A university crop group needs a small wheeled rover that drives between two rows of maize, under the leaves, and finds its way by touching the stalks. Cameras see mostly foliage there, and satellite fixes drift. The group builds three a year for its own trials, and students repair them in the field with hand tools. The rover works in loose soil, dew, wet leaves and light rain. It must turn on the spot with its load, back out of a row, and stop at one button without restarting when that is released.

It takes equipment that the group owns: 14.8 V, 8 Ah packs of 139 × 50 × 47 mm, two self-powered action cameras on M5 finger mounts, and a satellite receiver (a 34 mm square board and a 36 mm square antenna).

The group has a university workshop and orders castings, mouldings, extrusions, sheet work, springs, machining, prints, circuit boards and coatings from local and online firms.

| Target | Value |
|---|---|
| Parts and shop work, without cameras and receiver | under US$4,000 |
| Rows, stalks | 762 mm apart; 25 mm thick, every 150 mm |
| Touch | at least one row from anywhere in the alley, 150 to 250 mm above ground |
| Steady push on a stalk at full reach | at most 1 N |
| Touching parts | fold within the body's width, ahead and in reverse |
| Knock on touching parts or antenna | 30 N, no lasting bend |
| Body width, length, height | at most 350, 600, 800 mm |
| Ground clearance | at least 35 mm |
| Antenna height | at least 550 mm |
| Mass, payload | at most 10 kg; 2 kg |
| Speed | at least 0.35 m/s |
| Running | 2 h on one pack, 45 W mean |

**Design reasoning**

## What the alley and the soil ask

Rows 762 mm apart with 25 mm stalks leave 737 mm between stalk faces. I aim for 8.6 kg. With 2 kg aboard that is 104 N, or 26 N a wheel on average.

- Straight running: with rolling drag at a fifth of the weight and 75 mm wheel radius, 0.2 × 26 × 0.075 = 0.39 N m a wheel.
- Spot turn: grip at a friction of 0.7 is 18 N a wheel. With track and wheelbase nearly equal, 0.71 of it must come from the drive: 0.96 N m, or 1.35 N m with rolling drag.
- Knock: 30 N on whatever reaches for the stalks, or on the antenna.

## Choosing the layout

| Question | Taken | Rejected |
|---|---|---|
| Steering | four fixed wheels, sides at different speeds | Steered wheels: a 150 × 52 tyre turned 30° needs about 109 mm of width, even with its rounded shoulders. Beside the same 164 mm hull that makes over 380 mm, past the limit, and the body cannot spin in place |
| Drive | one gearmotor a wheel | One a side with a chain: the stronger gearmotors called for below would bear its 2.7 N m in a spot turn, but the chain would run in the soil |
| Touching | short stiff blade with a thin spring strip | The same blade at full length: about 2,560 kg mm² with its wear band, against 870 for short blade, band, strip and its clamp, so it returns about 1.7 times slower |
| Hull | folded sheet, welded | Moulded shell: three rovers a year would have to pay for the tool |

## Packing the hull between the wheels

Two 72.5 mm gearmotors lie tail to tail across a tub 164 mm wide, 19 mm apart. The 250 mm wheelbase leaves 100 mm between the tyres, so the 50 mm wide pack slides out sideways there, through a door. The farthest corner, on the bumper, is 298 mm from the middle, so the body can spin inside the 737 mm alley; whether the feelers give way in the spin has to be tested. The payload sits on a hatch 66 mm ahead of the middle, between the axles. Loose there, it would slide off when the rover tilts or jolts, so a 25 mm strap passes under a bar on each side of the hatch and buckles over the load. Pulled to 50 N, its two sides press the load down with about 90 N. At a friction of 0.3 that holds 27 N, against 20 N for the load's whole weight or a jolt of 1 g. Notches keep the strap from creeping along the bars, which see 50 × 75 / 4 / 12 = 78 MPa there, or 107 with its inward pull, against 193 for 5052. Bars and strap end 76 mm from the centreline; a folded blade comes no closer to it than 115.

## Keeping wheel loads out of the gearbox

Each 12 V, 150:1 gearmotor gives 0.98 N m continuously at 53 rpm, and 2.4 N m briefly. That covers straight running. A laden spot turn exceeds the continuous rating, so it is for seconds at a time. If uneven ground puts the rigid hull on two wheels, the demand doubles to 2.7 N m and a wheel may stall. The rover therefore needs gearmotors whose gearbox and current limit both clear 3.1 N m, the demand at the full 10 kg plus load; their speed, length, mass and draw have to be worked out.

A slotted coupling passes torque only. The 8 mm axle runs in two 608 bearings with the tyre's middle between them. Side grip on a doubly loaded wheel, 36 N at 75 mm, puts 270 N on bearings 10 mm apart, against a static rating of about 1,370 N each. A lip seal on the hub keeps soil out.

## Feelers that give way and come back

Each feeler pivots 122.5 mm from the centreline and reaches 255 mm, swept back 12° at rest. The span is 2 × (122.5 + 255 cos 12°) = 744 mm, 7 mm more than the alley, so one side always reaches its stalks when the rover is square to the rows. The blade covers 161 to 239 mm above ground.

Two opposed torsion springs centre it, each 1.23 N mm a degree with 20° of preload. Beyond 20° only one presses. At the front stop, 97° from rest, it gives 1.23 × 117 = 144 N mm, or 0.56 N at the tip; the damper adds about 0.1 N. Wire stress at the front stop is 1.1 × 32 × 144 / (π × 1.2³) = 930 MPa, about half the wire's strength of 1,820; 1,110 would set it. A full swing back takes it to 780, where 910 lasts a million stalks.

Stalks pass every 0.36 s at 0.42 m/s. I estimate 0.3 s for the return, still to be tested.

With 30 N at the blade's end against the front stop, the section through its screw holes sees 30 × 135 / 14.4 = 281 MPa. 5052 sheet would bend at 193, so the blade is 7075-T6. Dowels in the end plates take the stop torque, not the encoder or damper. The cupped strip folds instead of breaking: at a fold radius of 36 mm its surface sees 190,000 × 0.15 / 36 = 790 MPa, and full-hard 301 yields at about 965. Flattening the cup adds stress across the strip: both must be worked out together, and the strip thinned if they pass yield.

A 2000-count encoder on the hinge pin resolves 0.18°, or 0.8 mm at the tip. It is potted and reads a magnet on the pin without touching it: an optical kit encoder has no water rating, and the drag of a shaft seal could hold a feeler short of its stalks.

## Antenna and cameras

A 16 × 1.5 mm tube carries the antenna at 651 mm. A 30 N push there gives 30 × 443 / 227 = 59 MPa where the tube leaves its base box. The cameras hang on finger joints set by thumb screws; friction holds them.

## Materials and processes

With three sets a year and the cost limit, nothing may need its own mould or press tool.

| Pieces | Material | Process and what it asks |
|---|---|---|
| Tub, frame, nose panel, cover, lids, tray | 5052, 2 mm | laser, brake; bends at one inside radius |
| Deck plate, bumper brackets, strap bars | 5052, 3 mm | laser; flat |
| Motor plates, bearing housings, spacers, bumper core | 6061 | turned; bearings and seal share one bore |
| Axles, couplings, hubs, hinge pins, thrust collars | 303 stainless | turned; flats and slots milled |
| Feeler mounts | 304, 3 mm | laser, brake; both plate seats milled in one set-up after bending, so the bearings line up |
| End plates, knuckles, mast clamp | 6061 | milled |
| Blades; wear bands; strips; springs | 7075; 304; 301; 301 wire | laser; laser; laser and rolled; coiled |
| Base box, mast | 6061 | sawn stock, drilled |
| Rims, cradle, radio hood, receiver shells, camera mounts, tip clamps | PA12 | powder printing; outdoor shells painted to close the pores |
| Gaskets, battery pads, bumper sleeve | foam | cut |
| Antenna's ground plane; status window | 5052, 1 mm; acrylic | laser; flat |
| Boards | FR4 | etched, coated against dew |

Bought: gearmotors, tyres, bearings, seals, encoders, dampers, computer, radio, regulators, switches, cable entries, load strap and fasteners.

## Power, stop and leads

The pack feeds a 15 A fuse, the main switch and a relay for motor power. Four motors at their 2.9 A limit draw 11.6 A. The latching stop button drops both the relay and the motor bridges' wake line, and they stay off until re-armed.

Feeler leads enter through a split cable entry in the bulkhead; receiver and inertial-unit leads use another in the deck. Plugs pass through both.

## Building and servicing

1. Weld the hull, coat it, then ream the feeler dowel holes.
2. Fit the driver boards, then the motors and the bearing housings.
3. Add cradle, tray, bumper and wheels.
4. Build each feeler on the bench and bolt it onto its dowels.
5. Close the lid on its gasket with 12 screws, which stop on spacers. Four of them hold the strap bars and go in after the fuse hatch.

The fuse hatch and battery door have four screws each; the hatch lifts out between the bars once the strap is unbuckled. A feeler comes off with two, once its encoder is unplugged.

## Check against the brief

| Target | Verdict |
|---|---|
| Three a year; cost | no moulds or press tools; not costed, which must be done against the US$4,000 before release. Folded sheet, prints and four equal gearmotors serve it |
| One row always touched | to be tested: 7 mm overlap on paper, lost beyond about 8° of heading. Both rows touch only within 3 mm of the middle. The steering must be shown to hold that heading, or the strip must be longer |
| Touch height | met: strip at 180 to 200 mm, blade at 161 to 239 mm, within 150 to 250 |
| Push at full reach | met, about 0.7 N of 1 N |
| Fold within body | met, 147 mm from centre at worst, against 149 at the tyre. Backing out of a row, with the feelers folded ahead, is to be tested |
| 30 N knock | blade and mast tube met, at 281 MPa of 503 and 59 of 276; strip, hinge and deck joints to be worked out and tested |
| Width, length, height | met: 301, 531, 688 mm; limits 350, 600, 800 |
| Clearance, antenna | met: 40 and 651 mm; at least 35 and 550 asked |
| Mass, payload | 8.6 kg estimated, to be weighed; the hatch bears 2 kg and the strap's 90 N (110 × 102 / 4 / 49 = 57 MPa of 193), and the strap holds it with 27 N of grip against 20 N, clear of the feelers |
| Speed | to be checked with the stronger gearmotors, which need 45 rpm for 0.35 m/s; the present ones give 0.42 m/s at rated torque |
| Laden spot turn | on level ground to be tested, seconds only; missed on uneven ground, where a wheel may stall |
| 2 h at 45 W | to be tested: motors 30 W, electronics about 10 W; 118 Wh / 45 W = 2.6 h |
| Packs, cameras, receiver | met: 51 × 47.5 mm sleeve for the 50 × 47 pack, M5 finger mounts, shell of 75 mm bore round the 34 and 36 mm squares |
| Stop button | two separate cuts and a latch; to be tested |
| Wet | hull sealed, to be tested. The feelers' encoders are potted, but springs and hinges are open: the weakest point, which needs covers if wet soil slows their return |
| Field repair | partly met: bolted pieces come off with hand tools, but the welded hull and bonded bearings need the workshop. A pack change means four screws. The field kit holds a complete spare feeler for each side; may hull damage wait for the workshop? |

The model that follows doesn't have the stronger gearmotors yet. It can't be released for building until they are settled, the cost is worked out and the group has answered on hull damage, since a no would rule out the welded hull.

design.py (build123d, millimetres) builds the pieces and their assembly, and ends with product, the parts list, where each made piece names the folder of its shop programs. Its other words: bodies: what moves as one, the first standing still; joins: how the copies of a body hold; joints: a tree, each at 0 in the pose drawn; stops: copies that meet at the end of a range; rolls: how it runs on the floor; springs: their two ends; cables: drawn only; order: each copy with the way it comes from, and how far; show: about six seconds of the product at work; along: threaded on before the wire is fixed; carries: the load of its use; yearly: how many are made in a year; spec: the ratings, loads, sizes and flows of such a product; drives: what moves each axis; tools: tool points with their payload. Part 1 of 3:

FILE: design.py
"""Tactile under-canopy corn rover: four driven wheels, two sprung feelers, a receiver mast. The nose points to -y."""
import math

from build123d import *


# ---------------------------------------------------------------- stance
TRACK, WHEELBASE = 246, 250
TYRE_D, TYRE_W, TYRE_CROWN, TREAD_BLOCKS, TREAD_DEPTH = 150, 52, 9, 40, 1.5
AXLE_Z = TYRE_D / 2
CLEAR = {2.5: 2.9, 3: 3.4, 4: 4.5, 5: 5.5}  # clearance holes
CLINCH = {3: (4.2, 6.3, 1.5), 4: (5.4, 7.9, 2), 5: (6.4, 8.7, 2)}  # self-clinching nuts: shank, body, height
BLIND_BARREL, BLIND_H, BLIND_THREAD = {4: 5.2, 5: 6}, 9.8, 6.2  # closed-end clinch nuts, for every thread in the hull's skin; height and thread from the sheet
BONDED_SEAL = (9, 6, 4.6, 1)  # M4, under the heads of the screws that pass up through the lid: ring, its bore, the lip's bore, thickness
STANDOFF_D, STANDOFF_H, STANDOFF_THREAD, PCB = 4.2, 8, 4, 1.6  # those in the floor are blind

# ---------------------------------------------------------------- hull: tub, tub frame and nose panel, welded
SHEET, STRIP = 2, 3  # the two thicknesses; each is bent at a radius of one thickness
TUB_HALF, TUB_FRONT, FLOOR_Z = 82, -222, 40
TUB_REAR, STEP_Y, FLANGE = 230, -108, 22
BEND, INNER_HALF = 2 * SHEET, TUB_HALF - SHEET
LEDGE_Z, DECK_Z = 126, 164
GASKET, GASKET_GAP, LIMITER_D = 3, 2, 8  # foam, squeezed by a third down to the limiters round the screws
LIMITER_HOLE = LIMITER_D + 0.4
RIM_Z = DECK_Z - SHEET - GASKET_GAP
RAMP_ANGLE, RAMP, SEAM, RELIEF = 30, 34, 0.5, 2.5
LIP, LIP_HALF, TAIL = 18, 70, 18  # the gasket's seats at nose and tail
OPENING_FRONT, OPENING_REAR = STEP_Y + SHEET, TUB_REAR - TAIL
FLANGE_X = 70
LIP_SCREWS = [(s * 50, -120) for s in (-1, 1)]
SIDE_SCREWS = [(s * FLANGE_X, y) for y in (-90, -15) for s in (-1, 1)]
DECK_SCREWS = [(s * x, y) for x, y in ((FLANGE_X, 75), (FLANGE_X, 135), (50, 220)) for s in (-1, 1)]
ENTRY, ENTRY_HOLE, ENTRY_PITCH, LEAD_PITCH, ENTRY_Z = (64, 22, 12), (40, 14), 52, 12, 144  # split cable entries: the cut-out passes a USB plug
NOSE_LEADS, DECK_LEADS = (4.5, 4, 4.5), (2.6, 2.5, 0)  # feeler, charge, feeler; receiver, inertial unit, a blank
DOOR, DOOR_HOLE, DOOR_Z = (98, 66), (70, 52), 76  # the battery slides out between the right-hand wheels
DOOR_SCREWS = [(y, z) for y in (-42.5, 42.5) for z in (-20, 20)]
PANEL_Z, MONITOR_X, SWITCH_X, PANEL_HOLE, BREATHER_HOLE = 110, -40, 40, 22.3, 12.2  # tail fittings
PANEL_SEAL, SEAL_GAP = 1.2, 1  # flat rubber under every fitting and cable entry, as cut and as squeezed

# ---------------------------------------------------------------- cover, hatch, deck
NOSE_Y, NOSE_HALF, WING_Y, WING_HALF = -155, 59, 10, 143
HIP_Y, TAIL_Y, TAIL_HALF = 120, TUB_REAR + 3, 92
FLAP_ANGLE, FLAP, FLAP_HALF, SHOULDER_ANGLE, SHOULDER = 50, 36, 74, 60, 8
CHARGE_AT, CHARGE_FLANGE, CHARGE_PITCH, CHARGE_CAP = 11, (32, 14, 2.5), 25, (19, 11, 2)  # XT60 panel socket
CHARGE_BODY, XT60_SHROUD, XT60_WALL, XT60_KEY, XT60_DEPTH, XT60_PLAY = (18.2, 11, 14), (15.5, 8.1), 0.9, 2.6, 7.5, 0.15  # the XT60 plug's shroud enters the socket
CAP_SKIRT, CAP_GRIP = 5, 0.3
GROMMET_AT, GROMMET_SLOT, GROMMET_WALL = 26, (24, 10), 1.5
HATCH_Y, HATCH, HATCH_HOLE, HATCH_SEAL, HATCH_GAP = -66, (118, 74), (84, 42), 1.5, 1
HATCH_REAR, HATCH_FRONT = [(s * 11, -36.5) for s in (-1, 1)], [(s * 51, -95.5) for s in (-1, 1)]
STRAP, BUCKLE, STRAP_BAR, STRAP_NOTCH = (25, 1), (32, 30, 8), 12, 2  # the load's strap passes under a bar on each side of the hatch; the bars share the cover's side screws
STRAP_RISE = HATCH_GAP + SHEET + STRAP[1]
DECK_FRONT, DECK = 62, 3
DECK_TOP = DECK_Z + DECK
DECK_ENTRY = (52, 110)
STOP_AT, STOP_H, STOP_NUT_ROOM = (14, 196), 42, 34  # upright on the deck, its head above the base box

# ---------------------------------------------------------------- bumper
BUMPER_D, BUMPER_Y, BUMPER_Z = 64, -255, 124
CORE_D, CORE_THREAD, BRACKET_SCREWS = 20, 14, [(-207, 108), (-207, 82)]

# ---------------------------------------------------------------- wheel drive; z runs outward from the tub's wall
GEARBOX_D, GEARBOX_L, MOTOR_D, MOTOR_L, MOTOR_OFFSET, MOTOR_PCD = 37, 26.5, 34.5, 72.5, 7, 31  # 37D gearmotor face
BOSS_D, BOSS_L, SHAFT_D, SHAFT_L, SHAFT_FLAT = 12, 6, 6, 22, 2.5
MOTOR_HOLES = [(MOTOR_PCD / 2 * math.cos(math.radians(a)), MOTOR_OFFSET + MOTOR_PCD / 2 * math.sin(math.radians(a))) for a in range(0, 360, 60)]
MOTOR_SCREWS = MOTOR_HOLES[:4]
DRIVE_SCREWS = [(x, y) for x in (-25, 25) for y in (-10, 10)]
PLATE_D, PLATE_T, SUNK_D = 62, 5, 6.8
FLANGE_D, FLANGE_END, PILOT, BARREL_D, CAVITY_D, HOUSING_END = 66, 10, 1.5, 30, 19, 53
AXLE_D, SEAT_D, BEARING_W, BEARING_RACE, SEAT_Z, SPACER = 8, 22, 7, 12.5, 29, 3  # 608 bearings
CLIP_Z = SEAT_Z + 2 * BEARING_W + SPACER
CLIP_GROOVE, CLIP_W, SEAL_W = 23, 1.1, 5  # DIN 472 groove for a 22 bore; 12 x 22 x 5 lip seal
COUPLING_D, COUPLING_Z, COUPLING_END, SLOT_W, SLOT_Z, COUPLING_SCREW_Z = 16, 6.5, 27, 5, 22.5, 14
COLLAR_D, COLLAR_Z, TANG_Z, TANG_W, AXLE_END, AXLE_FLAT, AXLE_THREAD = 12, 27.5, 23, 4.9, 60.5, 3.5, 12
SLEEVE_D, HEX, HEX_Z, HEX_END = 12, 17, 54, 61  # 17 mm wheel hexagon
HUB_SCREW_Z = (HEX_Z + HEX_END) / 2
RIM_D, RIM_W, RIM_WALL, RIM_BEAD, WEB, SPOKES = 96, 48, 3, 2, 3, 6
WHEEL_Z = TRACK / 2 - TUB_HALF

# ---------------------------------------------------------------- feeler; x runs outward from its pin
FEELER_X, FEELER_Y, FEELER_Z, HOME = 122.5, -200, 200, 12
SWING_BACK, SWING_AHEAD = 78, 97  # from home; both ways the blade folds in within the width of the tyres
PADDLE_H, PADDLE_T, PADDLE_ROOT, PADDLE_END, NOTCH_X, NOTCH_H = 78, 1.5, 10, 150, 15, 26
PADDLE_SCREWS = [(15, s * z) for s in (-1, 1) for z in (21.75, 30.25)]
BAND_W, BAND_T, TIP_W, TIP_T, TIP_ROOT, TIP_END, TIP_DROP = 44, 0.5, 19, 0.3, 118, 255, 10
TIP_CUP, TIP_CLAMP, TIP_CLAMP_X = 36, (30, 14, 3), (TIP_ROOT + PADDLE_END) / 2  # the strip's inner radius and its saddle behind the paddle
TIP_STUDS = [TIP_CLAMP_X + x for x in (-9, 9)]
KNUCKLE_D, LEAF_END, KNUCKLE_BLEND = 11, 20, 5.5
KNUCKLE_L = (PADDLE_H - NOTCH_H) / 2
KNUCKLE_Z = (PADDLE_H + NOTCH_H) / 4
PIN_D, ARBOR_D, PIN_END, PIN_FLAT, CROSS_PIN = 6, 7, 61, 2.5, 2
JOURNAL, SLIDE_FIT = PIN_D + 0.005, 0.02  # k5 under the bearings only; knuckles, encoder and damper slide on
FEELER_W, END_T, END_Z, END_BACK, END_CHAMFER = 36, 8, 41, -37, 0.8
PIVOT_D, PIVOT_W, PIVOT_RACE, PIVOT_CLEAR, THRUST_D = 13, 5, 8.2, 10.5, 8  # 686 bearings
PIVOT_SEAT, PIVOT_DEPTH = PIVOT_D + 0.02, PIVOT_W + 0.1  # slip fit: the upper outer ring is bonded where the pin puts it, the lower one floats
JOURNAL_END = END_Z + PIVOT_W + 0.5
CASE_Z = END_Z + END_T
CASE_W, CASE_BACK, CASE_BASE, ENCODER_H, DAMPER_H = 31, -32, 2.2, 21, 19
MAGNET = (10, 3)  # the holder's diameter, and its height above the pin's end
CASE_SCREWS, MOUNT_SCREW_YS = [(-19, -8), (-19, 8)], (-10, 10)
STOP_R, STOP_D, STOP_BORE = 13.5, 4, 3.97  # a dowel for each end of the swing in both plates, so the pin carries no stop torque
STOP_ANGLES = (SWING_BACK + HOME + math.degrees(math.asin((KNUCKLE_D + STOP_D) / 2 / STOP_R)), SWING_AHEAD - HOME + math.degrees(math.asin((PADDLE_T + STOP_D) / 2 / STOP_R)))
STOP_HOLES = [(STOP_R * math.cos(math.radians(a)), s * STOP_R * math.sin(math.radians(a))) for s in (1, -1) for a in STOP_ANGLES]  # mirrored: one plate serves top and bottom
MOUNT_TOP, MOUNT_FACE, MOUNT_WAIST, MOUNT_ANGLE, MOUNT_FOOT = 53, -11.5, 20.5, 64, 17
SEAT_DEPTH, SEAT_W = 0.5, END_T + 1  # both plates' seats are milled into the mount in one set-up, after bending
DOWEL_D, DOWEL_L, DOWEL_TIGHT, DOWEL_FREE, DOWEL_DEPTH = 3, 6, 2.97, 3.02, 5  # they locate each plate on the mount, and the mount on the hull
FOOT_Z = LEDGE_Z + SHEET
FOOT_SCREWS = [(s * FLANGE_X, FEELER_Y + y) for s in (-1, 1) for y in (-8, 8)]
FOOT_DOWELS = [(s * 66.5, FEELER_Y + y) for s in (-1, 1) for y in (-14, 14)]
# Each spring gives 1.23 N mm a degree. Both press within PRELOAD of home; beyond it the paddle leaves the leg of the one that unwinds
# The wire (1820 MPa) carries 780 MPa at the rear stop, where 910 lasts a million stalks, and 930 at the front stop, where 1110 would set it.
WIRE, COIL_R, COIL_PITCH, COIL_TURNS, COIL_TOP, PRELOAD = 1.2, 4.9, 1.25, 9, 12.2, 20
MOUNT_LEG, PADDLE_LEG, LEG_BEND, LEG_HOLE = 16, 12, 2.8, 3

# ---------------------------------------------------------------- inside the tub
BATTERY, BATTERY_AT, BATTERY_PLAY = (139, 50, 47), ((HATCH_GAP + SHEET) / 2, 9), 0.5  # a standard hard case, midway between the far wall and the door
CRADLE_L, CRADLE_FLOOR, CRADLE_WALL, CRADLE_EAR = 116, 9, 2.5, 3
PAD, PAD_Z = (44, 22, 14), 64  # foam, squeezed by 2 at each end of the pack
PACK_PLUG, PACK_PLUG_AT = (32, 8.2, 15.6), (50, -24, 72)  # a mated XT60 pair behind the door
POSTS, POST_L = [(x, y) for x in (-52, 52) for y in (-88, 88)], 60
BATTERY_Z = FLOOR_Z + SHEET + CRADLE_FLOOR
TRAY, TRAY_Z = (116, 194), FLOOR_Z + SHEET + CRADLE_EAR + POST_L
CONTROLLER, CONTROLLER_Y = (88, 92), -50
CONTROLLER_HOLES = [(x, y) for x in (-39.5, 39.5) for y in (-41.5, 41.5)]
DRIVER, DRIVER_YS = (84, 36), (-62, 166)  # both lie under the rim's opening
DRIVER_HOLES = [(x, y) for x in (-38, 38) for y in (-13, 13)]
BRIDGES, HEAT_PAD = [(-21, -1), (27, -1)], (18, 18, 7)  # a soft pad under each bridge, squeezed to 6 between board and floor
COMPUTER, COMPUTER_Y = (85, 56), 36
COMPUTER_HOLES = [(x, y) for x in (-39, 19) for y in (-24.5, 24.5)]  # Raspberry Pi pattern, 58 x 49
REGULATOR, REGULATOR_AT, REGULATOR_PITCH = (26, 24, 14), (-22.5, 82), 35
PLUGS = {"XT60": (15.6, 8.2, 22), "XT60F": (15.6, 8.2, 22), "XT30": (10.2, 5.2, 16), "Micro-Fit": (9.7, 5.4, 17), "VH2": (7.9, 8.5, 16.5),
         **{f"PH{ways}": (1.9 + 2 * ways, 4.5, 8) for ways in (4, 12)}, **{f"XH{ways}": (2.4 + 2.5 * ways, 5.8, 10) for ways in (2, 4, 5, 6, 8)}}  # mated
BOARD_CORNER, POWER_PINS = 3, {"XT60": (4.5, 7.2), "XT60F": (4.5, 7.2), "XT30": (2.7, 5), "VH2": (1.7, 3.96)}  # hole and pitch
CONTROLLER_PLUGS = {  # kind, x, y, turn; sockets of one kind have the same pin-out
    "battery": ("XT60", 33, -26, 90), "switch": ("XT60F", 33, 10, 90), "front power": ("XT30", 7, 31, 90), "rear power": ("XT30", 17, 31, 90),
    "charge": ("Micro-Fit", -2, -38, 0), "stop": ("XH2", 26.5, 31, 90), "computer supply": ("VH2", 37, 31, 0),
    "computer": ("XH8", -21, 41, 0), "inertial unit": ("XH4", 4, 41, 0), "radio": ("PH4", 21, 41, 0),
    "left feeler": ("XH5", -28, -36, 0), "right feeler": ("XH5", 12, -36, 0), "front signals": ("PH12", -38, -18, 90), "rear signals": ("PH12", -38, 18, 90)}
DRIVER_PLUGS = {"power": ("XT30", 0, -10, 90), "signals": ("PH12", 0, 12.5, 0), "motor A": ("XH6", -24, 12.5, 0), "motor B": ("XH6", 24, 12.5, 0)}

# ---------------------------------------------------------------- mast, receiver, cameras
BOX_W, BOX_H, BOX_WALL = 80, 40, 3
BOX_L, MAST_Y = 80, 122
BOX_FLOOR, BOX_TOP = DECK_TOP + BOX_WALL, DECK_TOP + BOX_H
MAST_D, MAST_WALL, MAST_TOP = 16, 1.5, 630
CLAMP, CLAMP_SLIT, CLAMP_SCREW_X, CLAMP_FIXINGS = (44, 26, 32), 1.5, 15, [(-15, -7), (-15, 7)]
BOX_SCREWS = [(-29, 72), (29, 72)]
IMU, IMU_Y, IMU_PITCH, IMU_THREAD = (32, 24, 12), 84, 22, 8
HOOD, HOOD_AT, WHIP = (66, 36, 22), (-46, 162), 152
HOOD_WALL, HOOD_PITCH, HOOD_EAR, RADIO, RADIO_HOLE = 3, 48, (10, 4), (46, 26, 12), 16  # the radio hangs in a sealed hood, over a hole that passes its plug
SMA_D, SMA_L, SMA_NUT, SMA_Z = 6.35, 11.5, (8, 2), HOOD[2] - HOOD_WALL - RADIO[2] / 2  # SMA bulkhead socket, 1/4-36
WHIP_START = HOOD_AT[0] + HOOD[0] / 2 + SEAL_GAP + SMA_NUT[1] + 0.5
WHIP_THREAD = HOOD_AT[0] + HOOD[0] / 2 - HOOD_WALL + SMA_L + 0.5
SEAM_Z, RECEIVER_WALL, FACET = 650, 2.5, 0.58  # FACET: share of the width that a main face takes
BASE_ROWS, DOME_ROWS = [(-27, 34), (-18, 66), (0, 86)], [(0, 94), (29, 76), (38, 42)]  # height from the seam, width across flats
SPIGOT_H, SPIGOT_W, SPIGOT_BORE, SKIRT_MOUTH = 4, 83, 75, 89  # the base's rim rises inside the dome's skirt, which drips clear of it; a foam seal lies on the rim
DRAIN, DRAIN_X = (3, 8), 13.5  # two slots in the lowest floor drain and vent it
NECK_D, NECK_Z, NECK_BOLT_Z = 22, -39, -33
WINDOW, WINDOW_Z = (25, 8, 1.5), -9
LEAD_SLOT, LEAD_SLOT_Y, LEAD_SLOT_Z = (14, 8, 8), 17.5, -28  # passes a USB-C plug
DOME_SCREWS = [(x, y) for x in (-23.5, 23.5) for y in (-23.5, 23.5)]
GNSS, GNSS_Z, GNSS_SCREWS, GROUND_T, PATCH = 34, -10, [(-12.5, -12.5), (12.5, 12.5)], 1, (36, 36, 12)
PRONG_D, PRONG_T, PRONG_GAP, PRONG_REACH = 15, 3, 3.2, 8.5  # action-camera mount, M5
PRONG_HALF = 1.5 * PRONG_T + PRONG_GAP
FOOT_AT, FOOT_TURN, FOOT_D, FOOT_T, FOOT_RISE, FOOT_PITCH = (-12, 81), -28, 36, 4, 15, 26
LINK_L, LINK_LEAN, ARM_L, CAMERA_TILT, FRONT_CAMERA = 28, 43, 42, 12, (46, 32, 44)
POLE_Z, POLE_TURN, POLE_D, POLE_H, POLE_SCREW = 534, 40, 24, 22, (17, -4)
POLE_KNUCKLE, CRANK, SIDE_CAMERA = (-21, 9), (-21, 12), (31, 22, 49)

LOW = (Align.CENTER, Align.CENTER, Align.MIN)
CUT = Mode.SUBTRACT
sin, cos, tan = (lambda a, f=f: f(math.radians(a)) for f in (math.sin, math.cos, math.tan))


# ================================================================ features that many pieces share
def outline(plane, points, radius=0):
    with BuildSketch(plane) as sketch:
        area = sum(a[0] * b[1] - b[0] * a[1] for a, b in zip(points, points[1:] + points[:1]))
        Polygon(*(points if area > 0 else points[::-1]), align=None)
        if radius:
            fillet(sketch.vertices(), radius)
    return sketch.sketch


def rounded(plane, size, radius, at=(0, 0)):
    with BuildSketch(plane) as sketch:
        with Locations(at):
            RectangleRounded(size[0], size[1], radius)
    return sketch.sketch


def hexagon(plane, across):
    with BuildSketch(plane) as sketch:
        RegularPolygon(across / 2, 6, major_radius=False)
    return sketch.sketch


def both_sides(half):
    """A closed outline from its right half."""
    return half + [(-x, y) for x, y in reversed(half)]


def turn(points, mode=Mode.ADD):
    """Revolves (diameter, z) points about z."""
    revolve(outline(Plane.XZ, [(d / 2, z) for d, z in points]), Axis.Z, mode=mode)


def rounds(plane, points, d, start, end, mode=Mode.ADD):
    with BuildSketch(plane.offset(start)) as sketch:
        with Locations(*points):
            Circle(d / 2)
    extrude(sketch.sketch, end - start, mode=mode)


def drill(plane, points, d, start, end):
    rounds(plane, points, d, start, end, CUT)


def tap(plane, point, d, depth, pitch):
    """A blind thread into the plane's -z, with the tap drill's hole and point beyond it."""
    core, floor = d - pitch, -depth - 3 * pitch
    shape = [(0, 1), (d / 2, 1), (d / 2, -depth), (core / 2, -depth), (core / 2, floor), (0, floor - 0.3 * core)]
    local = Plane(plane.from_local_coords(point), plane.x_dir, plane.z_dir)
    revolve(outline(Plane(local.origin, local.x_dir, -local.y_dir), shape), Axis(local.origin, local.z_dir), mode=CUT)


def block(x0, x1, y0, y1, z0, z1, mode=Mode.ADD):
    with Locations(((x0 + x1) / 2, (y0 + y1) / 2, (z0 + z1) / 2)):
        Box(abs(x1 - x0), abs(y1 - y0), abs(z1 - z0), mode=mode)


def bent(root, angle, t=SHEET):
    """The axis of a bend at the edge x = 0 of a sheet that lies on root, and the plane of the flange beyond it."""
    axis = Axis(root.from_local_coords((0, 0, 2 * t if angle > 0 else -t)), root.y_dir * (-1 if angle > 0 else 1))
    way = Axis((0, 0, 0), axis.direction)
    origin = axis.position + (root.origin - axis.position).rotate(way, abs(angle))
    return axis, Plane(origin, root.x_dir.rotate(way, abs(angle)), root.z_dir.rotate(way, abs(angle)))


def fold(root, y0, y1, angle, length=0, t=SHEET):
    """Adds a bend from y0 to y1, and a plain flange of that length; gives the flange's plane."""
    axis, flange = bent(root, angle, t)
    revolve(outline(Plane(root.origin, root.y_dir, root.x_dir), [(y0, 0), (y1, 0), (y1, t), (y0, t)]), axis, abs(angle))
    if length:
        extrude(outline(flange, [(0, y0), (length, y0), (length, y1), (0, y1)]), t)
    return flange


def along(plane, x):
    return Plane(plane.from_local_coords((x, 0, 0)), plane.x_dir, plane.z_dir)


def edge_plane(x, y, z, outward):
    return Plane((x, y, z), (*outward, 0), (0, 0, 1))


# ================================================================ hull
STANDOFF_SPOTS = [(x, middle + y) for middle in DRIVER_YS for x, y in DRIVER_HOLES]
FLOOR_FRONT, FLOOR_REAR = (y - math.copysign(BEND + RAMP * cos(RAMP_ANGLE), y) for y in (TUB_FRONT, TUB_REAR))
RAMP_TOP = FLOOR_Z + BEND + RAMP * sin(RAMP_ANGLE)
RIM_SCREWS = LIP_SCREWS + SIDE_SCREWS + DECK_SCREWS
NOSE_ENTRY_SCREWS = [(s * ENTRY_PITCH / 2, ENTRY_Z) for s in (-1, 1)]
DECK_ENTRY_SCREWS = [(DECK_ENTRY[0], DECK_ENTRY[1] + s * ENTRY_PITCH / 2) for s in (-1, 1)]
FLAP_ROOT = edge_plane(0, NOSE_Y, DECK_Z - SHEET, (0, -1))
FLAP_PLANE = bent(FLAP_ROOT, -FLAP_ANGLE)[1]
BOX_FIXINGS = BOX_SCREWS + [(x, MAST_Y + y) for x, y in CLAMP_FIXINGS]
IMU_SCREWS = [(s * IMU_PITCH / 2, IMU_Y) for s in (-1, 1)]
RADIO_SCREWS = [(HOOD_AT[0], HOOD_AT[1] + s * HOOD_PITCH / 2) for s in (-1, 1)]
REGULATOR_SCREWS = [(REGULATOR_AT[0] + s * REGULATOR_PITCH / 2, REGULATOR_AT[1]) for s in (-1, 1)]


def make_tub():
    """Floor, ramps and end walls in one strip, which is welded all along both edges to the frame's sides."""
    with BuildPart() as tub:
        block(-INNER_HALF, INNER_HALF, FLOOR_FRONT, FLOOR_REAR, FLOOR_Z, FLOOR_Z + SHEET)
        for y, s, top in ((FLOOR_FRONT, -1, LEDGE_Z), (FLOOR_REAR, 1, RIM_Z - SHEET)):
            ramp = fold(edge_plane(0, y, FLOOR_Z, (0, s)), -INNER_HALF, INNER_HALF, RAMP_ANGLE, RAMP)
            fold(along(ramp, RAMP), -INNER_HALF, INNER_HALF, 90 - RAMP_ANGLE, top - RAMP_TOP)
        fillet(tub.edges().filter_by(Axis.Y).group_by(Axis.Z)[-1], SHEET)
        drill(Plane.XY, STANDOFF_SPOTS, STANDOFF_D, FLOOR_Z, FLOOR_Z + SHEET)
        drill(Plane.XY, POSTS, 4, FLOOR_Z, FLOOR_Z + SHEET)
        back = Plane.XZ.offset(-TUB_REAR)
        drill(back, [(SWITCH_X, PANEL_Z), (MONITOR_X, PANEL_Z)], PANEL_HOLE, 0, SHEET)
        drill(back, [(0, PANEL_Z)], BREATHER_HOLE, 0, SHEET)
    return tub.part


def side_outline(x):
    """It follows the outside of tub and nose panel."""
    low, high, riser = BEND * tan(RAMP_ANGLE / 2), RAMP_TOP - BEND * tan(45 - RAMP_ANGLE / 2), STEP_Y - SHEET
    with BuildSketch() as side:
        Polygon((TUB_FRONT, FOOT_Z), (TUB_FRONT, high), (FLOOR_FRONT - low, FLOOR_Z), (FLOOR_REAR + low, FLOOR_Z), (TUB_REAR, high),
                (TUB_REAR, RIM_Z - BEND), (riser, RIM_Z - BEND), (riser, FOOT_Z), align=None)
        fillet(side.vertices().filter_by_position(Axis.Y, FLOOR_Z, RAMP_TOP), BEND)
        fillet(side.vertices().sort_by_distance((riser, FOOT_Z, 0))[0], SHEET)
    return Plane.YZ.offset(x) * side.sketch


def make_tub_frame():
    """Both sides and the rim in one blank: the gasket lies on a flat land all round."""
    flat, riser, under = TUB_HALF - BEND, STEP_Y - SHEET, RIM_Z - SHEET
    with BuildPart() as frame:
        extrude(outline(Plane.XY.offset(under), both_sides([(LIP_HALF, riser - LIP), (flat, riser), (flat, TUB_REAR)])), SHEET)
        for s in (-1, 1):
            fold(edge_plane(s * flat, 0, under, (s, 0)), s * riser, s * TUB_REAR, -90)
            extrude(side_outline(s * INNER_HALF), SHEET, dir=(s, 0, 0))
        extrude(outline(Plane.XY.offset(under), both_sides([(TUB_HALF - FLANGE, OPENING_FRONT), (TUB_HALF - FLANGE, OPENING_REAR)]), 4), SHEET, mode=CUT)
        drill(Plane.XY, RIM_SCREWS, CLINCH[4][0], under, RIM_Z)
        axles = (-WHEELBASE / 2, WHEELBASE / 2)
        drill(Plane.YZ, [(y, AXLE_Z + MOTOR_OFFSET) for y in axles], GEARBOX_D + 1, -TUB_HALF, TUB_HALF)
        drill(Plane.YZ, [(y + u, AXLE_Z + v) for y in axles for u, v in DRIVE_SCREWS] + BRACKET_SCREWS, CLINCH[4][0], -TUB_HALF, TUB_HALF)
        extrude(rounded(Plane.YZ.offset(INNER_HALF), DOOR_HOLE, 2, (0, DOOR_Z)), SHEET, mode=CUT)
        drill(Plane.YZ, [(y, DOOR_Z + z) for y, z in DOOR_SCREWS], CLINCH[4][0], INNER_HALF, TUB_HALF)
    return frame.part


def make_nose_panel():
    """Ledge for the feeler feet and bulkhead for the cable entry, welded in all round."""
    with BuildPart() as panel:
        block(-INNER_HALF, INNER_HALF, TUB_FRONT, STEP_Y - BEND, LEDGE_Z, FOOT_Z)
        fold(edge_plane(0, STEP_Y - BEND, LEDGE_Z, (0, 1)), -INNER_HALF, INNER_HALF, 90, RIM_Z - SHEET - LEDGE_Z - BEND)
        fillet(panel.edges().filter_by(Axis.Y).group_by(Axis.Z)[-1], SHEET)
        drill(Plane.XY, FOOT_SCREWS, CLINCH[5][0], LEDGE_Z, FOOT_Z)
        drill(Plane.XY, FOOT_DOWELS, DOWEL_TIGHT, LEDGE_Z, FOOT_Z)
        bulkhead = Plane.XZ.offset(-STEP_Y)
        extrude(rounded(bulkhead, ENTRY_HOLE, 2, (0, ENTRY_Z)), SHEET, mode=CUT)
        drill(bulkhead, NOSE_ENTRY_SCREWS, CLINCH[4][0], 0, SHEET)
    return panel.part


def make_gasket():
    flat, riser = TUB_HALF - BEND, STEP_Y - SHEET
    with BuildPart() as gasket:
        extrude(outline(Plane.XY, both_sides([(LIP_HALF, riser - LIP), (flat, riser), (flat, TUB_REAR)]), 2), GASKET)
        extrude(outline(Plane.XY, both_sides([(TUB_HALF - FLANGE, OPENING_FRONT), (TUB_HALF - FLANGE, OPENING_REAR)]), 4), GASKET, mode=CUT)
        drill(Plane.XY, RIM_SCREWS, LIMITER_HOLE, 0, GASKET)
    return gasket.part


def make_cover():
    """Flat deck with a nose flap and sloping shoulders."""
    under = DECK_Z - SHEET
    plan = both_sides([(NOSE_HALF, NOSE_Y), (WING_HALF, WING_Y), (WING_HALF, HIP_Y), (TAIL_HALF, TAIL_Y)])
    with BuildPart() as cover:
        extrude(outline(Plane.XY.offset(under), plan), SHEET)
        for (x0, y0), (x1, y1) in zip(plan, plan[1:]):
            length = math.dist((x0, y0), (x1, y1))
            start, end = (2 * RELIEF if y == NOSE_Y else 0 for y in (y0, y1))
            fold(edge_plane(x0, y0, under, (y1 - y0, x0 - x1)), start + SEAM, length - end - SEAM, -SHOULDER_ANGLE, SHOULDER)
        flap = fold(FLAP_ROOT, -NOSE_HALF, NOSE_HALF, -FLAP_ANGLE)
        extrude(outline(flap, [(0, -NOSE_HALF), (FLAP, -FLAP_HALF), (FLAP, FLAP_HALF), (0, NOSE_HALF)]), SHEET)
        extrude(rounded(flap, (CHARGE_BODY[1] + 0.4, CHARGE_BODY[0] + 0.4), 1, (CHARGE_AT, 0)), SHEET, mode=CUT)
        drill(flap, [(CHARGE_AT, s * CHARGE_PITCH / 2) for s in (-1, 1)], CLEAR[2.5], 0, SHEET)
        extrude(rounded(flap, GROMMET_SLOT[::-1], 4, (GROMMET_AT, 0)), SHEET, mode=CUT)
        extrude(rounded(Plane.XY.offset(under), HATCH_HOLE, 6, (0, HATCH_Y)), SHEET, mode=CUT)
        drill(Plane.XY, HATCH_FRONT + HATCH_REAR + DECK_ENTRY_SCREWS + RADIO_SCREWS, CLINCH[4][0], under, DECK_Z)
        drill(Plane.XY, RIM_SCREWS + BOX_FIXINGS + IMU_SCREWS, CLEAR[4], under, DECK_Z)
        drill(Plane.XY, [HOOD_AT], RADIO_HOLE, under, DECK_Z)
        drill(Plane.XY, [STOP_AT], STOP_NUT_ROOM, under, DECK_Z)
        extrude(rounded(Plane.XY.offset(under), ENTRY_HOLE[::-1], 2, DECK_ENTRY), SHEET, mode=CUT)
    return cover.part


def hatch_plate(size, y, screws):
    with BuildPart() as hatch:
        extrude(rounded(Plane.XY, size, 7, (0, y)), SHEET)
        drill(Plane.XY, screws, CLEAR[4], 0, SHEET)
    return hatch.part


def hatch_foam(size, opening, corner, y, screws):
    with BuildPart() as seal:
        extrude(rounded(Plane.XY, size, 7, (0, y)), HATCH_SEAL)
        extrude(rounded(Plane.XY, opening, corner, (0, y)), HATCH_SEAL, mode=CUT)
        drill(Plane.XY, screws, LIMITER_HOLE, 0, HATCH_SEAL)
    return seal.part


def make_hatch():
    """Over the fuse."""
    return hatch_plate(HATCH, HATCH_Y, HATCH_FRONT + HATCH_REAR)


def make_hatch_seal():
    return hatch_foam(HATCH, HATCH_HOLE, 6, HATCH_Y, HATCH_FRONT + HATCH_REAR)


def make_battery_door():
    return hatch_plate(DOOR, 0, DOOR_SCREWS)


def make_door_seal():
    return hatch_foam(DOOR, DOOR_HOLE, 2, 0, DOOR_SCREWS)


def make_strap_bar():
    """Stands on spacers beside the hatch; notched on both edges, so that it fits either side."""
    front, rear = sorted({y for _, y in SIDE_SCREWS})
    with BuildPart() as bar:
        extrude(rounded(Plane.XY, (STRAP_BAR, rear - front + STRAP_BAR), 5, (0, (front + rear) / 2)), STRIP)
        drill(Plane.XY, [(0, front), (0, rear)], CLEAR[4], 0, STRIP)
        room = STRAP[0] / 2 + 0.25
        for s in (-1, 1):
            block(s * (STRAP_BAR / 2 - STRAP_NOTCH), s * STRAP_BAR, HATCH_Y - room, HATCH_Y + room, 0, STRIP, CUT)
    return bar.part


def make_load_strap():
    """Buckled round both bars, as it is without a load; z = 0 is the hatch."""
    (w, t), (length, width, height), half = STRAP, BUCKLE, FLANGE_X + STRAP_BAR / 2 - STRAP_NOTCH
    top = STRIP + 2 * t
    with BuildPart() as strap:
        block(-half - t, half + t, -w / 2, w / 2, 0, top)
        block(-half, half, -w, w, t, t + STRIP, CUT)
        block(-length / 2, length / 2, -width / 2, width / 2, top, top + height)
    return strap.part


def make_deck_plate():
    with BuildPart() as deck:
        extrude(outline(Plane.XY, both_sides([(WING_HALF, DECK_FRONT), (WING_HALF, HIP_Y), (TAIL_HALF, TAIL_Y)]), 4), DECK)
        drill(Plane.XY, DECK_SCREWS + BOX_FIXINGS + IMU_SCREWS + DECK_ENTRY_SCREWS + RADIO_SCREWS, CLEAR[4], 0, DECK)
        drill(Plane.XY, [HOOD_AT], RADIO_HOLE + 2 * GROMMET_WALL + 1, 0, DECK)  # clears the grommet in the cover
        drill(Plane.XY, [STOP_AT], PANEL_HOLE, 0, DECK)
        extrude(rounded(Plane.XY, ENTRY_HOLE[::-1], 2, DECK_ENTRY), DECK, mode=CUT)
    return deck.part


def make_bumper_foam():
    with BuildPart() as foam:
        Cylinder(BUMPER_D / 2, 2 * TUB_HALF)
        Hole(CORE_D / 2)
    return foam.part


def make_bumper_core():
    with BuildPart() as core:
        Cylinder(CORE_D / 2, 2 * TUB_HALF)
        chamfer(core.edges().filter_by(GeomType.CIRCLE), 1)
        for s in (-1, 1):
            tap(Plane((0, 0, s * TUB_HALF), z_dir=(0, 0, s)), (0, 0), 5, CORE_THREAD, 0.8)
    return core.part


def make_bumper_bracket():
    """Drawn in the side view: x is the rover's y, y its z."""
    (y0, z0), (y1, z1) = BRACKET_SCREWS
    with BuildPart() as bracket:
        extrude(outline(Plane.XY, [(BUMPER_Y - 14, BUMPER_Z + 19), (BUMPER_Y - 14, BUMPER_Z - 10), (y1 - 6, z1 - 9), (y1 + 9, z1 - 9), (y0 + 9, z0 + 8)], 8), STRIP)
        drill(Plane.XY, BRACKET_SCREWS, CLEAR[4], 0, STRIP)
        drill(Plane.XY, [(BUMPER_Y, BUMPER_Z)], CLEAR[5], 0, STRIP)
    return bracket.part


# ================================================================ wheel drive
def make_gearmotor():
    with BuildPart() as motor:
        for d, start, end in ((GEARBOX_D, -GEARBOX_L, 0), (MOTOR_D, 15 - MOTOR_L, -GEARBOX_L), (MOTOR_D + 1, -MOTOR_L, 15 - MOTOR_L)):
            rounds(Plane.XY, [(0, MOTOR_OFFSET)], d, start, end)
        turn([(0, 0), (BOSS_D - 0.04, 0), (BOSS_D - 0.04, BOSS_L - 0.4), (BOSS_D - 0.8, BOSS_L), (0, BOSS_L)])
        drill(Plane.XY, [(0, 0)], SHAFT_D + 0.04, -10, BOSS_L)
        drill(Plane.XY, MOTOR_HOLES, 3, -5, 0)
    return motor.part


def make_gearmotor_shaft():
    with BuildPart() as shaft:
        turn([(0, -9.9), (SHAFT_D - 0.02, -9.9), (SHAFT_D - 0.02, SHAFT_L - 0.4), (SHAFT_D - 0.8, SHAFT_L), (0, SHAFT_L)])
        block(-SHAFT_D, SHAFT_D, SHAFT_FLAT, SHAFT_D, BOSS_L + 1, SHAFT_L, CUT)
    return shaft.part


def make_motor_plate():
    d = PLATE_D - 0.05
    with BuildPart() as plate:
        turn([(BOSS_D + 0.8, 0), (d, 0), (d, PLATE_T - 0.4), (d - 0.8, PLATE_T), (BOSS_D, PLATE_T), (BOSS_D, 0.4)])
        drill(Plane.XY, DRIVE_SCREWS, CLEAR[4], 0, PLATE_T)
        with Locations(*[(x, y, PLATE_T) for x, y in MOTOR_SCREWS]):
            CounterSinkHole(CLEAR[3] / 2, SUNK_D / 2, counter_sink_angle=90)
    return plate.part


def make_bearing_housing():
    """Centres on the motor plate; bearings, circlip and seal go into one bore."""
    lip = PLATE_T - PILOT
    with BuildPart() as housing:
        turn([(PLATE_D, lip), (FLANGE_D, lip), (FLANGE_D, FLANGE_END - 0.5), (FLANGE_D - 1, FLANGE_END), (BARREL_D + 4, FLANGE_END), (BARREL_D, FLANGE_END + 2),
              (BARREL_D, HOUSING_END - 0.5), (BARREL_D - 1, HOUSING_END), (SEAT_D + 1, HOUSING_END), (SEAT_D, HOUSING_END - 0.5),
              (SEAT_D, CLIP_Z + CLIP_W), (CLIP_GROOVE, CLIP_Z + CLIP_W), (CLIP_GROOVE, CLIP_Z), (SEAT_D, CLIP_Z),
              (SEAT_D, SEAT_Z), (CAVITY_D, SEAT_Z), (CAVITY_D, PLATE_T), (PLATE_D, PLATE_T)])
        drill(Plane.XY, DRIVE_SCREWS, CLEAR[4], PLATE_T, FLANGE_END)
    return housing.part


def make_coupling():
    """Set screw on the motor's flat; its slot drives the axle's tang and passes no wheel load."""
    with BuildPart() as coupling:
        turn([(SHAFT_D + 0.8, COUPLING_Z), (COUPLING_D - 1, COUPLING_Z), (COUPLING_D, COUPLING_Z + 0.5), (COUPLING_D, COUPLING_END), (SHAFT_D, COUPLING_END), (SHAFT_D, COUPLING_Z + 0.4)])
        block(-COUPLING_D, COUPLING_D, -SLOT_W / 2, SLOT_W / 2, SLOT_Z, COUPLING_END, CUT)
        drill(Plane.ZX, [(COUPLING_SCREW_Z, 0)], 4, 0, COUPLING_D)
    return coupling.part


def make_axle():
    with BuildPart() as axle:
        turn([(0, TANG_Z), (COLLAR_D - 1, TANG_Z), (COLLAR_D, TANG_Z + 0.5), (COLLAR_D, SEAT_Z), (AXLE_D, SEAT_Z), (AXLE_D, AXLE_END - 0.4), (AXLE_D - 0.8, AXLE_END), (0, AXLE_END)])
        for s in (-1, 1):
            block(-COLLAR_D, COLLAR_D, s * TANG_W / 2, s * COLLAR_D, TANG_Z, COLLAR_Z, CUT)
        block(-AXLE_D, AXLE_D, AXLE_FLAT, AXLE_D, HEX_Z, AXLE_END, CUT)
        tap(Plane.XY.offset(AXLE_END), (0, 0), 4, AXLE_THREAD, 0.7)
    return axle.part


def ring(outside, bore, height):
    with BuildPart() as part:
        Cylinder(outside / 2, height, align=LOW)
        Hole(bore / 2)
    return part.part


def make_inner_spacer():
    return ring(COLLAR_D, AXLE_D + 0.1, SPACER)


def make_outer_spacer():
    return ring(SEAT_D - 0.1, CAVITY_D, SPACER)


def make_hub():
    """Its sleeve bears on the outer bearing and carries the seal's lip."""
    with BuildPart() as hub:
        turn([(0, CLIP_Z), (SLEEVE_D - 0.8, CLIP_Z), (SLEEVE_D, CLIP_Z + 0.4), (SLEEVE_D, HEX_Z), (0, HEX_Z)])
        extrude(hexagon(Plane.XY.offset(HEX_Z), HEX), HEX_END - HEX_Z)
        turn([(0, CLIP_Z), (AXLE_D + 0.6, CLIP_Z), (AXLE_D, CLIP_Z + 0.3), (AXLE_D, HEX_END), (0, HEX_END)], CUT)
        drill(Plane.ZX, [(HUB_SCREW_Z, 0)], 4, 0, HEX)
    return hub.part


def make_rim():
    a, b, inside, bead = WHEEL_Z - RIM_W / 2, WHEEL_Z + RIM_W / 2, RIM_D - 2 * RIM_WALL, RIM_D + 2 * RIM_BEAD
    face, boss = HEX_END + WEB, HEX_Z + 1
    with BuildPart() as rim:
        turn([(inside, a), (bead, a), (bead, a + RIM_BEAD), (RIM_D, a + RIM_BEAD), (RIM_D, b - RIM_BEAD), (bead, b - RIM_BEAD), (bead, b), (inside, b),
              (inside, face), (CLEAR[4], face), (CLEAR[4], boss), (BARREL_D, boss), (BARREL_D, HEX_END), (inside, HEX_END)])
        with Locations((0, 0, boss)), PolarLocations((inside + BARREL_D) / 4, SPOKES):
            Box((inside - BARREL_D) / 2 + 2, 4, HEX_END - boss, align=LOW)
        with Locations((0, 0, HEX_END)), PolarLocations((inside + BARREL_D) / 4 + 1, SPOKES, 180 / SPOKES):
            Cylinder(9.5, WEB, align=LOW, mode=CUT)
        extrude(hexagon(Plane.XY.offset(boss), HEX + 0.3), HEX_END - boss, mode=CUT)
    return rim.part


def make_tyre():
    """Crowned and foam-filled; four ring grooves and staggered cross grooves leave small blocks."""
    r, half, seat, lip = TYRE_D / 2, TYRE_W / 2, RIM_D / 2, RIM_W / 2 - RIM_BEAD
    with BuildPart() as tyre:
        with BuildSketch(Plane.XZ):
            with BuildLine():
                Polyline((seat + RIM_BEAD, -RIM_W / 2), (seat + RIM_BEAD, -lip), (seat, -lip), (seat, lip), (seat + RIM_BEAD, lip), (seat + RIM_BEAD, RIM_W / 2))
                for s in (-1, 1):
                    ThreePointArc((seat + RIM_BEAD, s * RIM_W / 2), (r - 16, s * half), (r - TYRE_CROWN, s * (half - 1.5)))
                    ThreePointArc((r - TYRE_CROWN, s * (half - 1.5)), (r - 4.5, s * (half - 5)), (r - 2, s * (half - 11)))
                ThreePointArc((r - 2, 11 - half), (r, 0), (r - 2, half - 11))
            make_face()
            with Locations(*[(r - drop, s * z) for z, drop in ((4, 0.1), (12, 1.3)) for s in (-1, 1)]):
                Rectangle(2 * TREAD_DEPTH + 1, 1.5, mode=CUT)
        revolve(axis=Axis.Z)
        for s in (-1, 1):
            groove = [(r - TREAD_DEPTH, s * 4), (r + 1, s * 4), (r + 1, s * (half + 1)), (r - 13, s * (half + 1)), (r - 6.5, s * (half - 6)), (r - 2 - TREAD_DEPTH, s * (half - 11))]
            with BuildPart(mode=Mode.PRIVATE) as cutter:
                extrude(outline(Plane.XZ, groove), 1, both=True)
            with PolarLocations(0, TREAD_BLOCKS, (2 + s) * 90 / TREAD_BLOCKS):
                add(cutter.part, mode=CUT)
    return tyre.part


def make_circlip():
    with BuildPart() as clip:
        add(ring(CLIP_GROOVE, CAVITY_D - 0.4, 1))
        block(0, CLIP_GROOVE, -2.5, 2.5, 0, 1, CUT)
    return clip.part


def make_lip_seal():
    with BuildPart() as seal:
        turn([(SEAT_D, 0), (SEAT_D + 0.25, 0.5), (SEAT_D + 0.25, SEAL_W), (SLEEVE_D + 1.5, SEAL_W), (SLEEVE_D - 0.4, 1), (SLEEVE_D + 0.6, 0), (SLEEVE_D + 3, 0), (SLEEVE_D + 4, SEAL_W - 1.5), (SEAT_D - 3, SEAL_W - 1.5), (SEAT_D - 3, 0)])
    return seal.part


# ================================================================ feeler
LEG_HOLES = [(s * ((LEG_HOLE - WIRE) / 2 - COIL_R), s * COIL_TOP) for s in (-1, 1)]
PLATE_HOLES = [(y, s * (END_Z + END_T / 2)) for y in MOUNT_SCREW_YS for s in (-1, 1)]
PLATE_DOWELS = [(0, s * (END_Z + END_T / 2)) for s in (-1, 1)]
MOUNT_SCREWS, MOUNT_DOWELS = ([(x - FEELER_X, y - FEELER_Y) for x, y in spots if x > 0] for spots in (FOOT_SCREWS, FOOT_DOWELS))


def stepped_strip():
    """The feeler mount as bent."""
    half, bend = FEELER_W / 2, 2 * STRIP
    slope = (MOUNT_FACE - END_BACK - SEAT_DEPTH - 3 * STRIP * (1 - cos(MOUNT_ANGLE))) / sin(MOUNT_ANGLE)
    knee = MOUNT_WAIST + 3 * STRIP * sin(MOUNT_ANGLE) + slope * cos(MOUNT_ANGLE)
    leg = FEELER_Z - FOOT_Z - bend - knee
    with BuildPart() as strip:
        block(MOUNT_FACE - STRIP, MOUNT_FACE, -half, half, -MOUNT_WAIST, MOUNT_WAIST)
        for s, length in ((1, MOUNT_TOP - knee), (-1, leg)):
            ramp = fold(Plane((MOUNT_FACE - STRIP, 0, s * MOUNT_WAIST), (0, 0, s), (1, 0, 0)), -half, half, -MOUNT_ANGLE, slope, STRIP)
            upright = fold(along(ramp, slope), -half, half, MOUNT_ANGLE, length, STRIP)
        fold(along(upright, leg), -half, half, -90, MOUNT_FOOT, STRIP)
        chamfer(strip.edges().filter_by(Axis.X).group_by(Axis.Z)[-1], 3)
    return strip.part


def make_feeler_mount():
    """A stepped strip: its waist takes the springs' legs, its foot stands on the nose panel, and two milled seats hold the plates in line."""
    strip, sole = stepped_strip(), FOOT_Z - FEELER_Z
    with BuildPart() as mount:
        add(strip)
        for s in (-1, 1):
            block(END_BACK, END_BACK + STRIP, -FEELER_W, FEELER_W, s * END_Z, s * (END_Z + SEAT_W), CUT)
        drill(Plane.YZ, PLATE_HOLES, CLEAR[3], END_BACK - STRIP, END_BACK)
        drill(Plane.YZ, PLATE_DOWELS, DOWEL_FREE, END_BACK - STRIP, END_BACK)
        drill(Plane.YZ, LEG_HOLES, LEG_HOLE, MOUNT_FACE - STRIP, MOUNT_FACE)
        drill(Plane.XY, MOUNT_SCREWS, CLEAR[5], sole, sole + STRIP)
        drill(Plane.XY, MOUNT_DOWELS, DOWEL_FREE, sole, sole + STRIP)
    return mount.part


def case_outline(plane, width, back):
    """Round about the pin, square toward the mount."""
    with BuildSketch(plane) as sketch:
        Circle(width / 2)
        Rectangle(-back, width, align=(Align.MAX, Align.CENTER))
    return sketch.sketch


def make_end_plate():
    """z = 0 is the face toward the paddle."""
    with BuildPart() as plate:
        extrude(case_outline(Plane.XY, FEELER_W, END_BACK), -END_T)
        chamfer([edge for edge in plate.edges().filter_by(Plane.XY) if edge.center().X > END_BACK + 1], END_CHAMFER)
        turn([(0, 0), (PIVOT_SEAT + 0.6, 0), (PIVOT_SEAT, -0.3), (PIVOT_SEAT, -PIVOT_DEPTH), (PIVOT_CLEAR, -PIVOT_DEPTH), (PIVOT_CLEAR, -END_T), (0, -END_T)], CUT)
        drill(Plane.XY, CASE_SCREWS, 3, -END_T, 0)
        drill(Plane.XY, STOP_HOLES, STOP_BORE, -END_T, 0)
        for y in MOUNT_SCREW_YS:
            tap(Plane((END_BACK, y, -END_T / 2), z_dir=(-1, 0, 0)), (0, 0), 3, 8, 0.5)
        r, floor, middle = DOWEL_TIGHT / 2, END_BACK + DOWEL_DEPTH, -END_T / 2
        bore = [(END_BACK, 0), (END_BACK, r), (floor, r), (floor + 0.6 * r, 0)]
        revolve(outline(Plane.XY.offset(middle), bore), Axis((0, 0, middle), (1, 0, 0)), mode=CUT)
    return plate.part


def make_pivot_pin():
    """Springs and knuckles ride on its thicker middle; the flats drive encoder and damper."""
    end, shoulder = PIN_D - SLIDE_FIT, PADDLE_H / 2
    half = [(0, PIN_END), (PIN_D - 0.8, PIN_END), (end, PIN_END - 0.4), (end, JOURNAL_END), (JOURNAL, JOURNAL_END), (JOURNAL, shoulder), (ARBOR_D - SLIDE_FIT, shoulder)]
    with BuildPart() as pin:
        turn(half + [(d, -z) for d, z in reversed(half)])
        for s in (-1, 1):
            block(-PIN_D, PIN_D, PIN_FLAT - SLIDE_FIT, PIN_D, s * (CASE_Z + 2), s * PIN_END, CUT)
        drill(Plane.ZX, [(-KNUCKLE_Z, 0), (KNUCKLE_Z, 0)], CROSS_PIN, -PIN_D, PIN_D)
    return pin.part


def make_thrust_collar():
    return ring(THRUST_D, PIN_D + 0.1, END_Z - PADDLE_H / 2)


def make_knuckle():
    r = KNUCKLE_D / 2
    with BuildPart() as knuckle:
        with BuildSketch() as section:
            Circle(r)
            with Locations((0, PADDLE_T / 2)):
                Rectangle(LEAF_END, r - PADDLE_T / 2, align=Align.MIN)
            fillet(section.vertices().sort_by_distance((r, PADDLE_T / 2, 0))[0], KNUCKLE_BLEND)  # the cutter's radius
            Circle(ARBOR_D / 2, mode=CUT)
        extrude(amount=KNUCKLE_L / 2, both=True)
        drill(Plane.ZX, [(z - KNUCKLE_Z, x) for x, z in PADDLE_SCREWS if z > 0], 3, 0, r)
        drill(Plane.ZX, [(0, 0)], CROSS_PIN, -r, r)
    return knuckle.part


def make_paddle():
    top, notch = PADDLE_H / 2, NOTCH_H / 2
    edge = [(PADDLE_END, top), (PADDLE_ROOT, top), (PADDLE_ROOT, notch), (NOTCH_X, notch)]
    face = Plane.XZ.offset(-PADDLE_T / 2)
    with BuildPart() as paddle:
        extrude(outline(face, edge + [(x, -z) for x, z in reversed(edge)], 1), PADDLE_T)
        drill(face, PADDLE_SCREWS, CLEAR[3], 0, PADDLE_T)
        drill(face, [(x, -TIP_DROP) for x in TIP_STUDS], 3, 0, PADDLE_T)  # for hardened flush studs, which the wear band covers
    return paddle.part


def make_wear_band():
    """Stalks slide off over it."""
    with BuildPart() as band:
        extrude(rounded(Plane.XZ.offset(PADDLE_T / 2), (BAND_W, PADDLE_H), 1, (PADDLE_END - BAND_W / 2, 0)), BAND_T)
    return band.part


def tip_outline(plane, width):
    with BuildSketch(plane) as sketch:
        with Locations(((TIP_END + TIP_ROOT) / 2, 0)):
            RectangleRounded(TIP_END - TIP_ROOT, width, 3)
        with Locations(*[(x, 0) for x in TIP_STUDS]):
            Circle(CLEAR[3] / 2, mode=CUT)
    return sketch.sketch


TIP_ARC = math.degrees(TIP_W / (TIP_CUP + TIP_T / 2))
TIP_CENTRE = (PADDLE_T / 2 + TIP_T + TIP_CUP, 0)


def make_feeler_tip():
    """Cupped like a tape's blade, its crown toward the stalks: stiff until an overload folds it."""
    with BuildPart() as tip:
        with BuildSketch(Plane.YZ.offset(TIP_ROOT)):
            with BuildLine():
                inner, outer = (CenterArc(TIP_CENTRE, r, 180 - TIP_ARC / 2, TIP_ARC) for r in (TIP_CUP, TIP_CUP + TIP_T))
                for end in (0, 1):
                    Line(inner @ end, outer @ end)
            make_face()
        extrude(amount=TIP_END - TIP_ROOT, dir=(1, 0, 0))
        extrude(tip_outline(Plane.XZ, 2 * (TIP_CUP + TIP_T / 2) * sin(TIP_ARC / 2)), TIP_W, both=True, mode=Mode.INTERSECT)
    return tip.part

def make_tip_clamp():  # a saddle that fills the strip's cup
    face = Plane.XZ.offset(-PADDLE_T / 2 - TIP_T)
    with BuildPart() as clamp:
        extrude(rounded(face, TIP_CLAMP, 2, (TIP_CLAMP_X, 0)), -TIP_CLAMP[2])
        rounds(Plane.YZ, [TIP_CENTRE], 2 * TIP_CUP, TIP_ROOT, PADDLE_END, Mode.INTERSECT)
        drill(face, [(x, 0) for x in TIP_STUDS], CLEAR[3], -TIP_CLAMP[2], 0)
    return clamp.part


def spring_legs():
    """The paddle leg crosses the notch to the far face, so that the paddle winds the coil tighter: its angle to the paddle, and its length to the notch's edge."""
    rise = (PADDLE_T + WIRE) / 2 - LEG_BEND
    reach = math.hypot(NOTCH_X, rise)
    return math.degrees(math.asin((COIL_R + LEG_BEND) / reach) + math.atan2(rise, NOTCH_X)), math.sqrt(reach ** 2 - (COIL_R + LEG_BEND) ** 2)


def spring_path(paddle):
    cross, straight = spring_legs()
    half_turn, last = (Edge.make_helix(COIL_PITCH, COIL_PITCH * a / 360, COIL_R, lefthand=True).rotate(Axis.X, 180).rotate(Axis.Z, -90) for a in (180, 180 + cross + paddle))
    coil = [(half_turn if k < 2 * COIL_TURNS - 1 else last).rotate(Axis.Z, 180 * k).translate((0, 0, COIL_TOP - k * COIL_PITCH / 2)) for k in range(2 * COIL_TURNS)]
    start, leaves = coil[0] @ 0, coil[-1] @ 1
    heading = Vector(1, 0, 0).rotate(Axis.Z, cross + paddle)
    knee = leaves + heading * straight
    way = heading.rotate(Axis.Z, -cross)
    end = knee + (heading + way).normalized() * 2 * LEG_BEND * sin(cross / 2)
    return Wire([Edge.make_line(start - (MOUNT_LEG, 0, 0), start), *coil, Edge.make_line(leaves, knee),
                 Edge.make_tangent_arc(knee, heading, end), Edge.make_line(end, end + way * PADDLE_LEG)])


def torsion_spring(paddle):
    path = spring_path(paddle)
    with BuildPart() as spring:
        with BuildSketch(Plane(path @ 0, z_dir=path % 0)):
            Circle(WIRE / 2)
        sweep(path=path)
    return spring.part


def make_return_spring():
    """Behind the paddle."""
    return torsion_spring(HOME)


def make_counter_spring():
    """In front of the paddle."""
    return torsion_spring(-HOME)


def pin_case(height, socket=False):
    """The black case of encoder or damper, on z = 0."""
    with BuildPart() as case:
        extrude(case_outline(Plane.XY, CASE_W, CASE_BACK), height, taper=3)
        fillet(case.edges().group_by(Axis.Z)[-1], 1)
        drill(Plane.XY, CASE_SCREWS, CLEAR[3], 0, height)
        drill(Plane.XY, CASE_SCREWS, 6.2, 10, height)
        if socket:
            drill(Plane.XY, [(0, 0)], MAGNET[0] + 2, 0, PIN_END - CASE_Z + MAGNET[1] + 1)  # room for the magnet; the sensor is potted above it
            block(CASE_BACK - 1.5, CASE_BACK + 2, -12, 12, 0, 10.5)
            block(CASE_BACK - 1.5, CASE_BACK + 6, -5, 5, 7, 13, CUT)
        else:
            for s in (-1, 1):
                block(CASE_BACK, CASE_BACK + 9, s * 10, s * CASE_W, 9, height, CUT)
            drill(Plane.XY, [(0, 0)], PIN_D + 1, 0, CASE_BASE)
            drill(Plane.XY, [(0, 0)], 25, CASE_BASE, PIN_END - CASE_Z + 0.3)
    return case.part


def pin_rotor(thickness):
    with BuildPart() as rotor:
        turn([(0, 2.5), (11, 2.5), (11, 5), (24, 5), (24, 5 + thickness), (11, 5 + thickness), (11, 12), (0, 12)])
        with BuildSketch():
            Circle(PIN_D / 2)
            with Locations((0, PIN_FLAT)):
                Rectangle(PIN_D, PIN_D, align=(Align.CENTER, Align.MIN), mode=CUT)
        extrude(amount=12, mode=CUT)
    return rotor.part


def make_encoder_magnet():
    """In a holder on the pin's flatted end."""
    (d, rise), end = MAGNET, PIN_END - CASE_Z
    with BuildPart() as magnet:
        turn([(0, end - 7), (d, end - 7), (d, end + rise), (0, end + rise)])
        with BuildSketch():
            Circle(PIN_D / 2)
            with Locations((0, PIN_FLAT)):
                Rectangle(PIN_D, PIN_D, align=(Align.CENTER, Align.MIN), mode=CUT)
        extrude(amount=end, mode=CUT)
    return magnet.part


def make_encoder_plug():
    with BuildPart() as plug:
        block(CASE_BACK - 7, CASE_BACK + 6, -5.02, 5.02, 7, 13)
    return plug.part


# ================================================================ battery, tray and boards
def make_cradle():
    """A sleeve across the hull that guides the pack to the door; a pocket on its front holds the pack's socket."""
    w, h = BATTERY[1] + 2 * BATTERY_PLAY, BATTERY[2] + BATTERY_PLAY
    half, y, top = CRADLE_L / 2, BATTERY_AT[1], CRADLE_FLOOR + h + CRADLE_WALL
    room, (px, py, pz) = (y, CRADLE_FLOOR + h / 2), PACK_PLUG_AT
    pz -= FLOOR_Z + SHEET
    with BuildPart() as cradle:
        block(-half, half, y - w / 2 - CRADLE_WALL, y + w / 2 + CRADLE_WALL, 0, top)
        block(CRADLE_WALL - half, half - CRADLE_WALL, y - w / 2, y + w / 2, 0, CRADLE_FLOOR - CRADLE_EAR, CUT)
        for x in {x for x, _ in POSTS}:
            extrude(rounded(Plane.XY, (14, 2 * POSTS[-1][1] + 14), 6, (x, 0)), CRADLE_EAR)
        block(px - 14, px, py - PACK_PLUG[1] / 2 - CRADLE_WALL, y - w / 2, pz - PACK_PLUG[2] / 2 - CRADLE_WALL, pz + PACK_PLUG[2] / 2 + CRADLE_WALL)
        extrude(rounded(Plane.YZ.offset(px - 14), (PACK_PLUG[1] + 0.2, PACK_PLUG[2] + 0.2), 0.5, (py, pz)), 14, mode=CUT)
        extrude(rounded(Plane.YZ, (w, h), 1, room), half, both=True, mode=CUT)
        loft([rounded(Plane.YZ.offset(half - 4), (w, h), 1, room), rounded(Plane.YZ.offset(half), (w + 2, h + 2), 2, room)], mode=CUT)
        extrude(rounded(Plane.XY, (CRADLE_L - 30, w - 16), 6, (0, y)), top, mode=CUT)
        drill(Plane.XY, POSTS, CLEAR[4], 0, CRADLE_EAR)
    return cradle.part


def brick(size, radius):
    with BuildPart() as part:
        extrude(rounded(Plane.XY, size, radius), size[2])
    return part.part


def make_battery():
    l, _, h = BATTERY
    with BuildPart() as battery:
        extrude(rounded(Plane.YZ.offset(-l / 2), BATTERY[1:], 3, (0, h / 2)), l)
        block(l / 2, l / 2 + 10, 2, 20, h - 12, h - 11)  # pull tab
    return battery.part


def make_battery_pad():
    return brick(PAD, 3)


def make_post():
    with BuildPart() as post:
        extrude(hexagon(Plane.XY, 7), POST_L)
        drill(Plane.XY, [(0, 0)], 4, 0, 12)
        drill(Plane.XY, [(0, 0)], 4, POST_L - 12, POST_L)
    return post.part
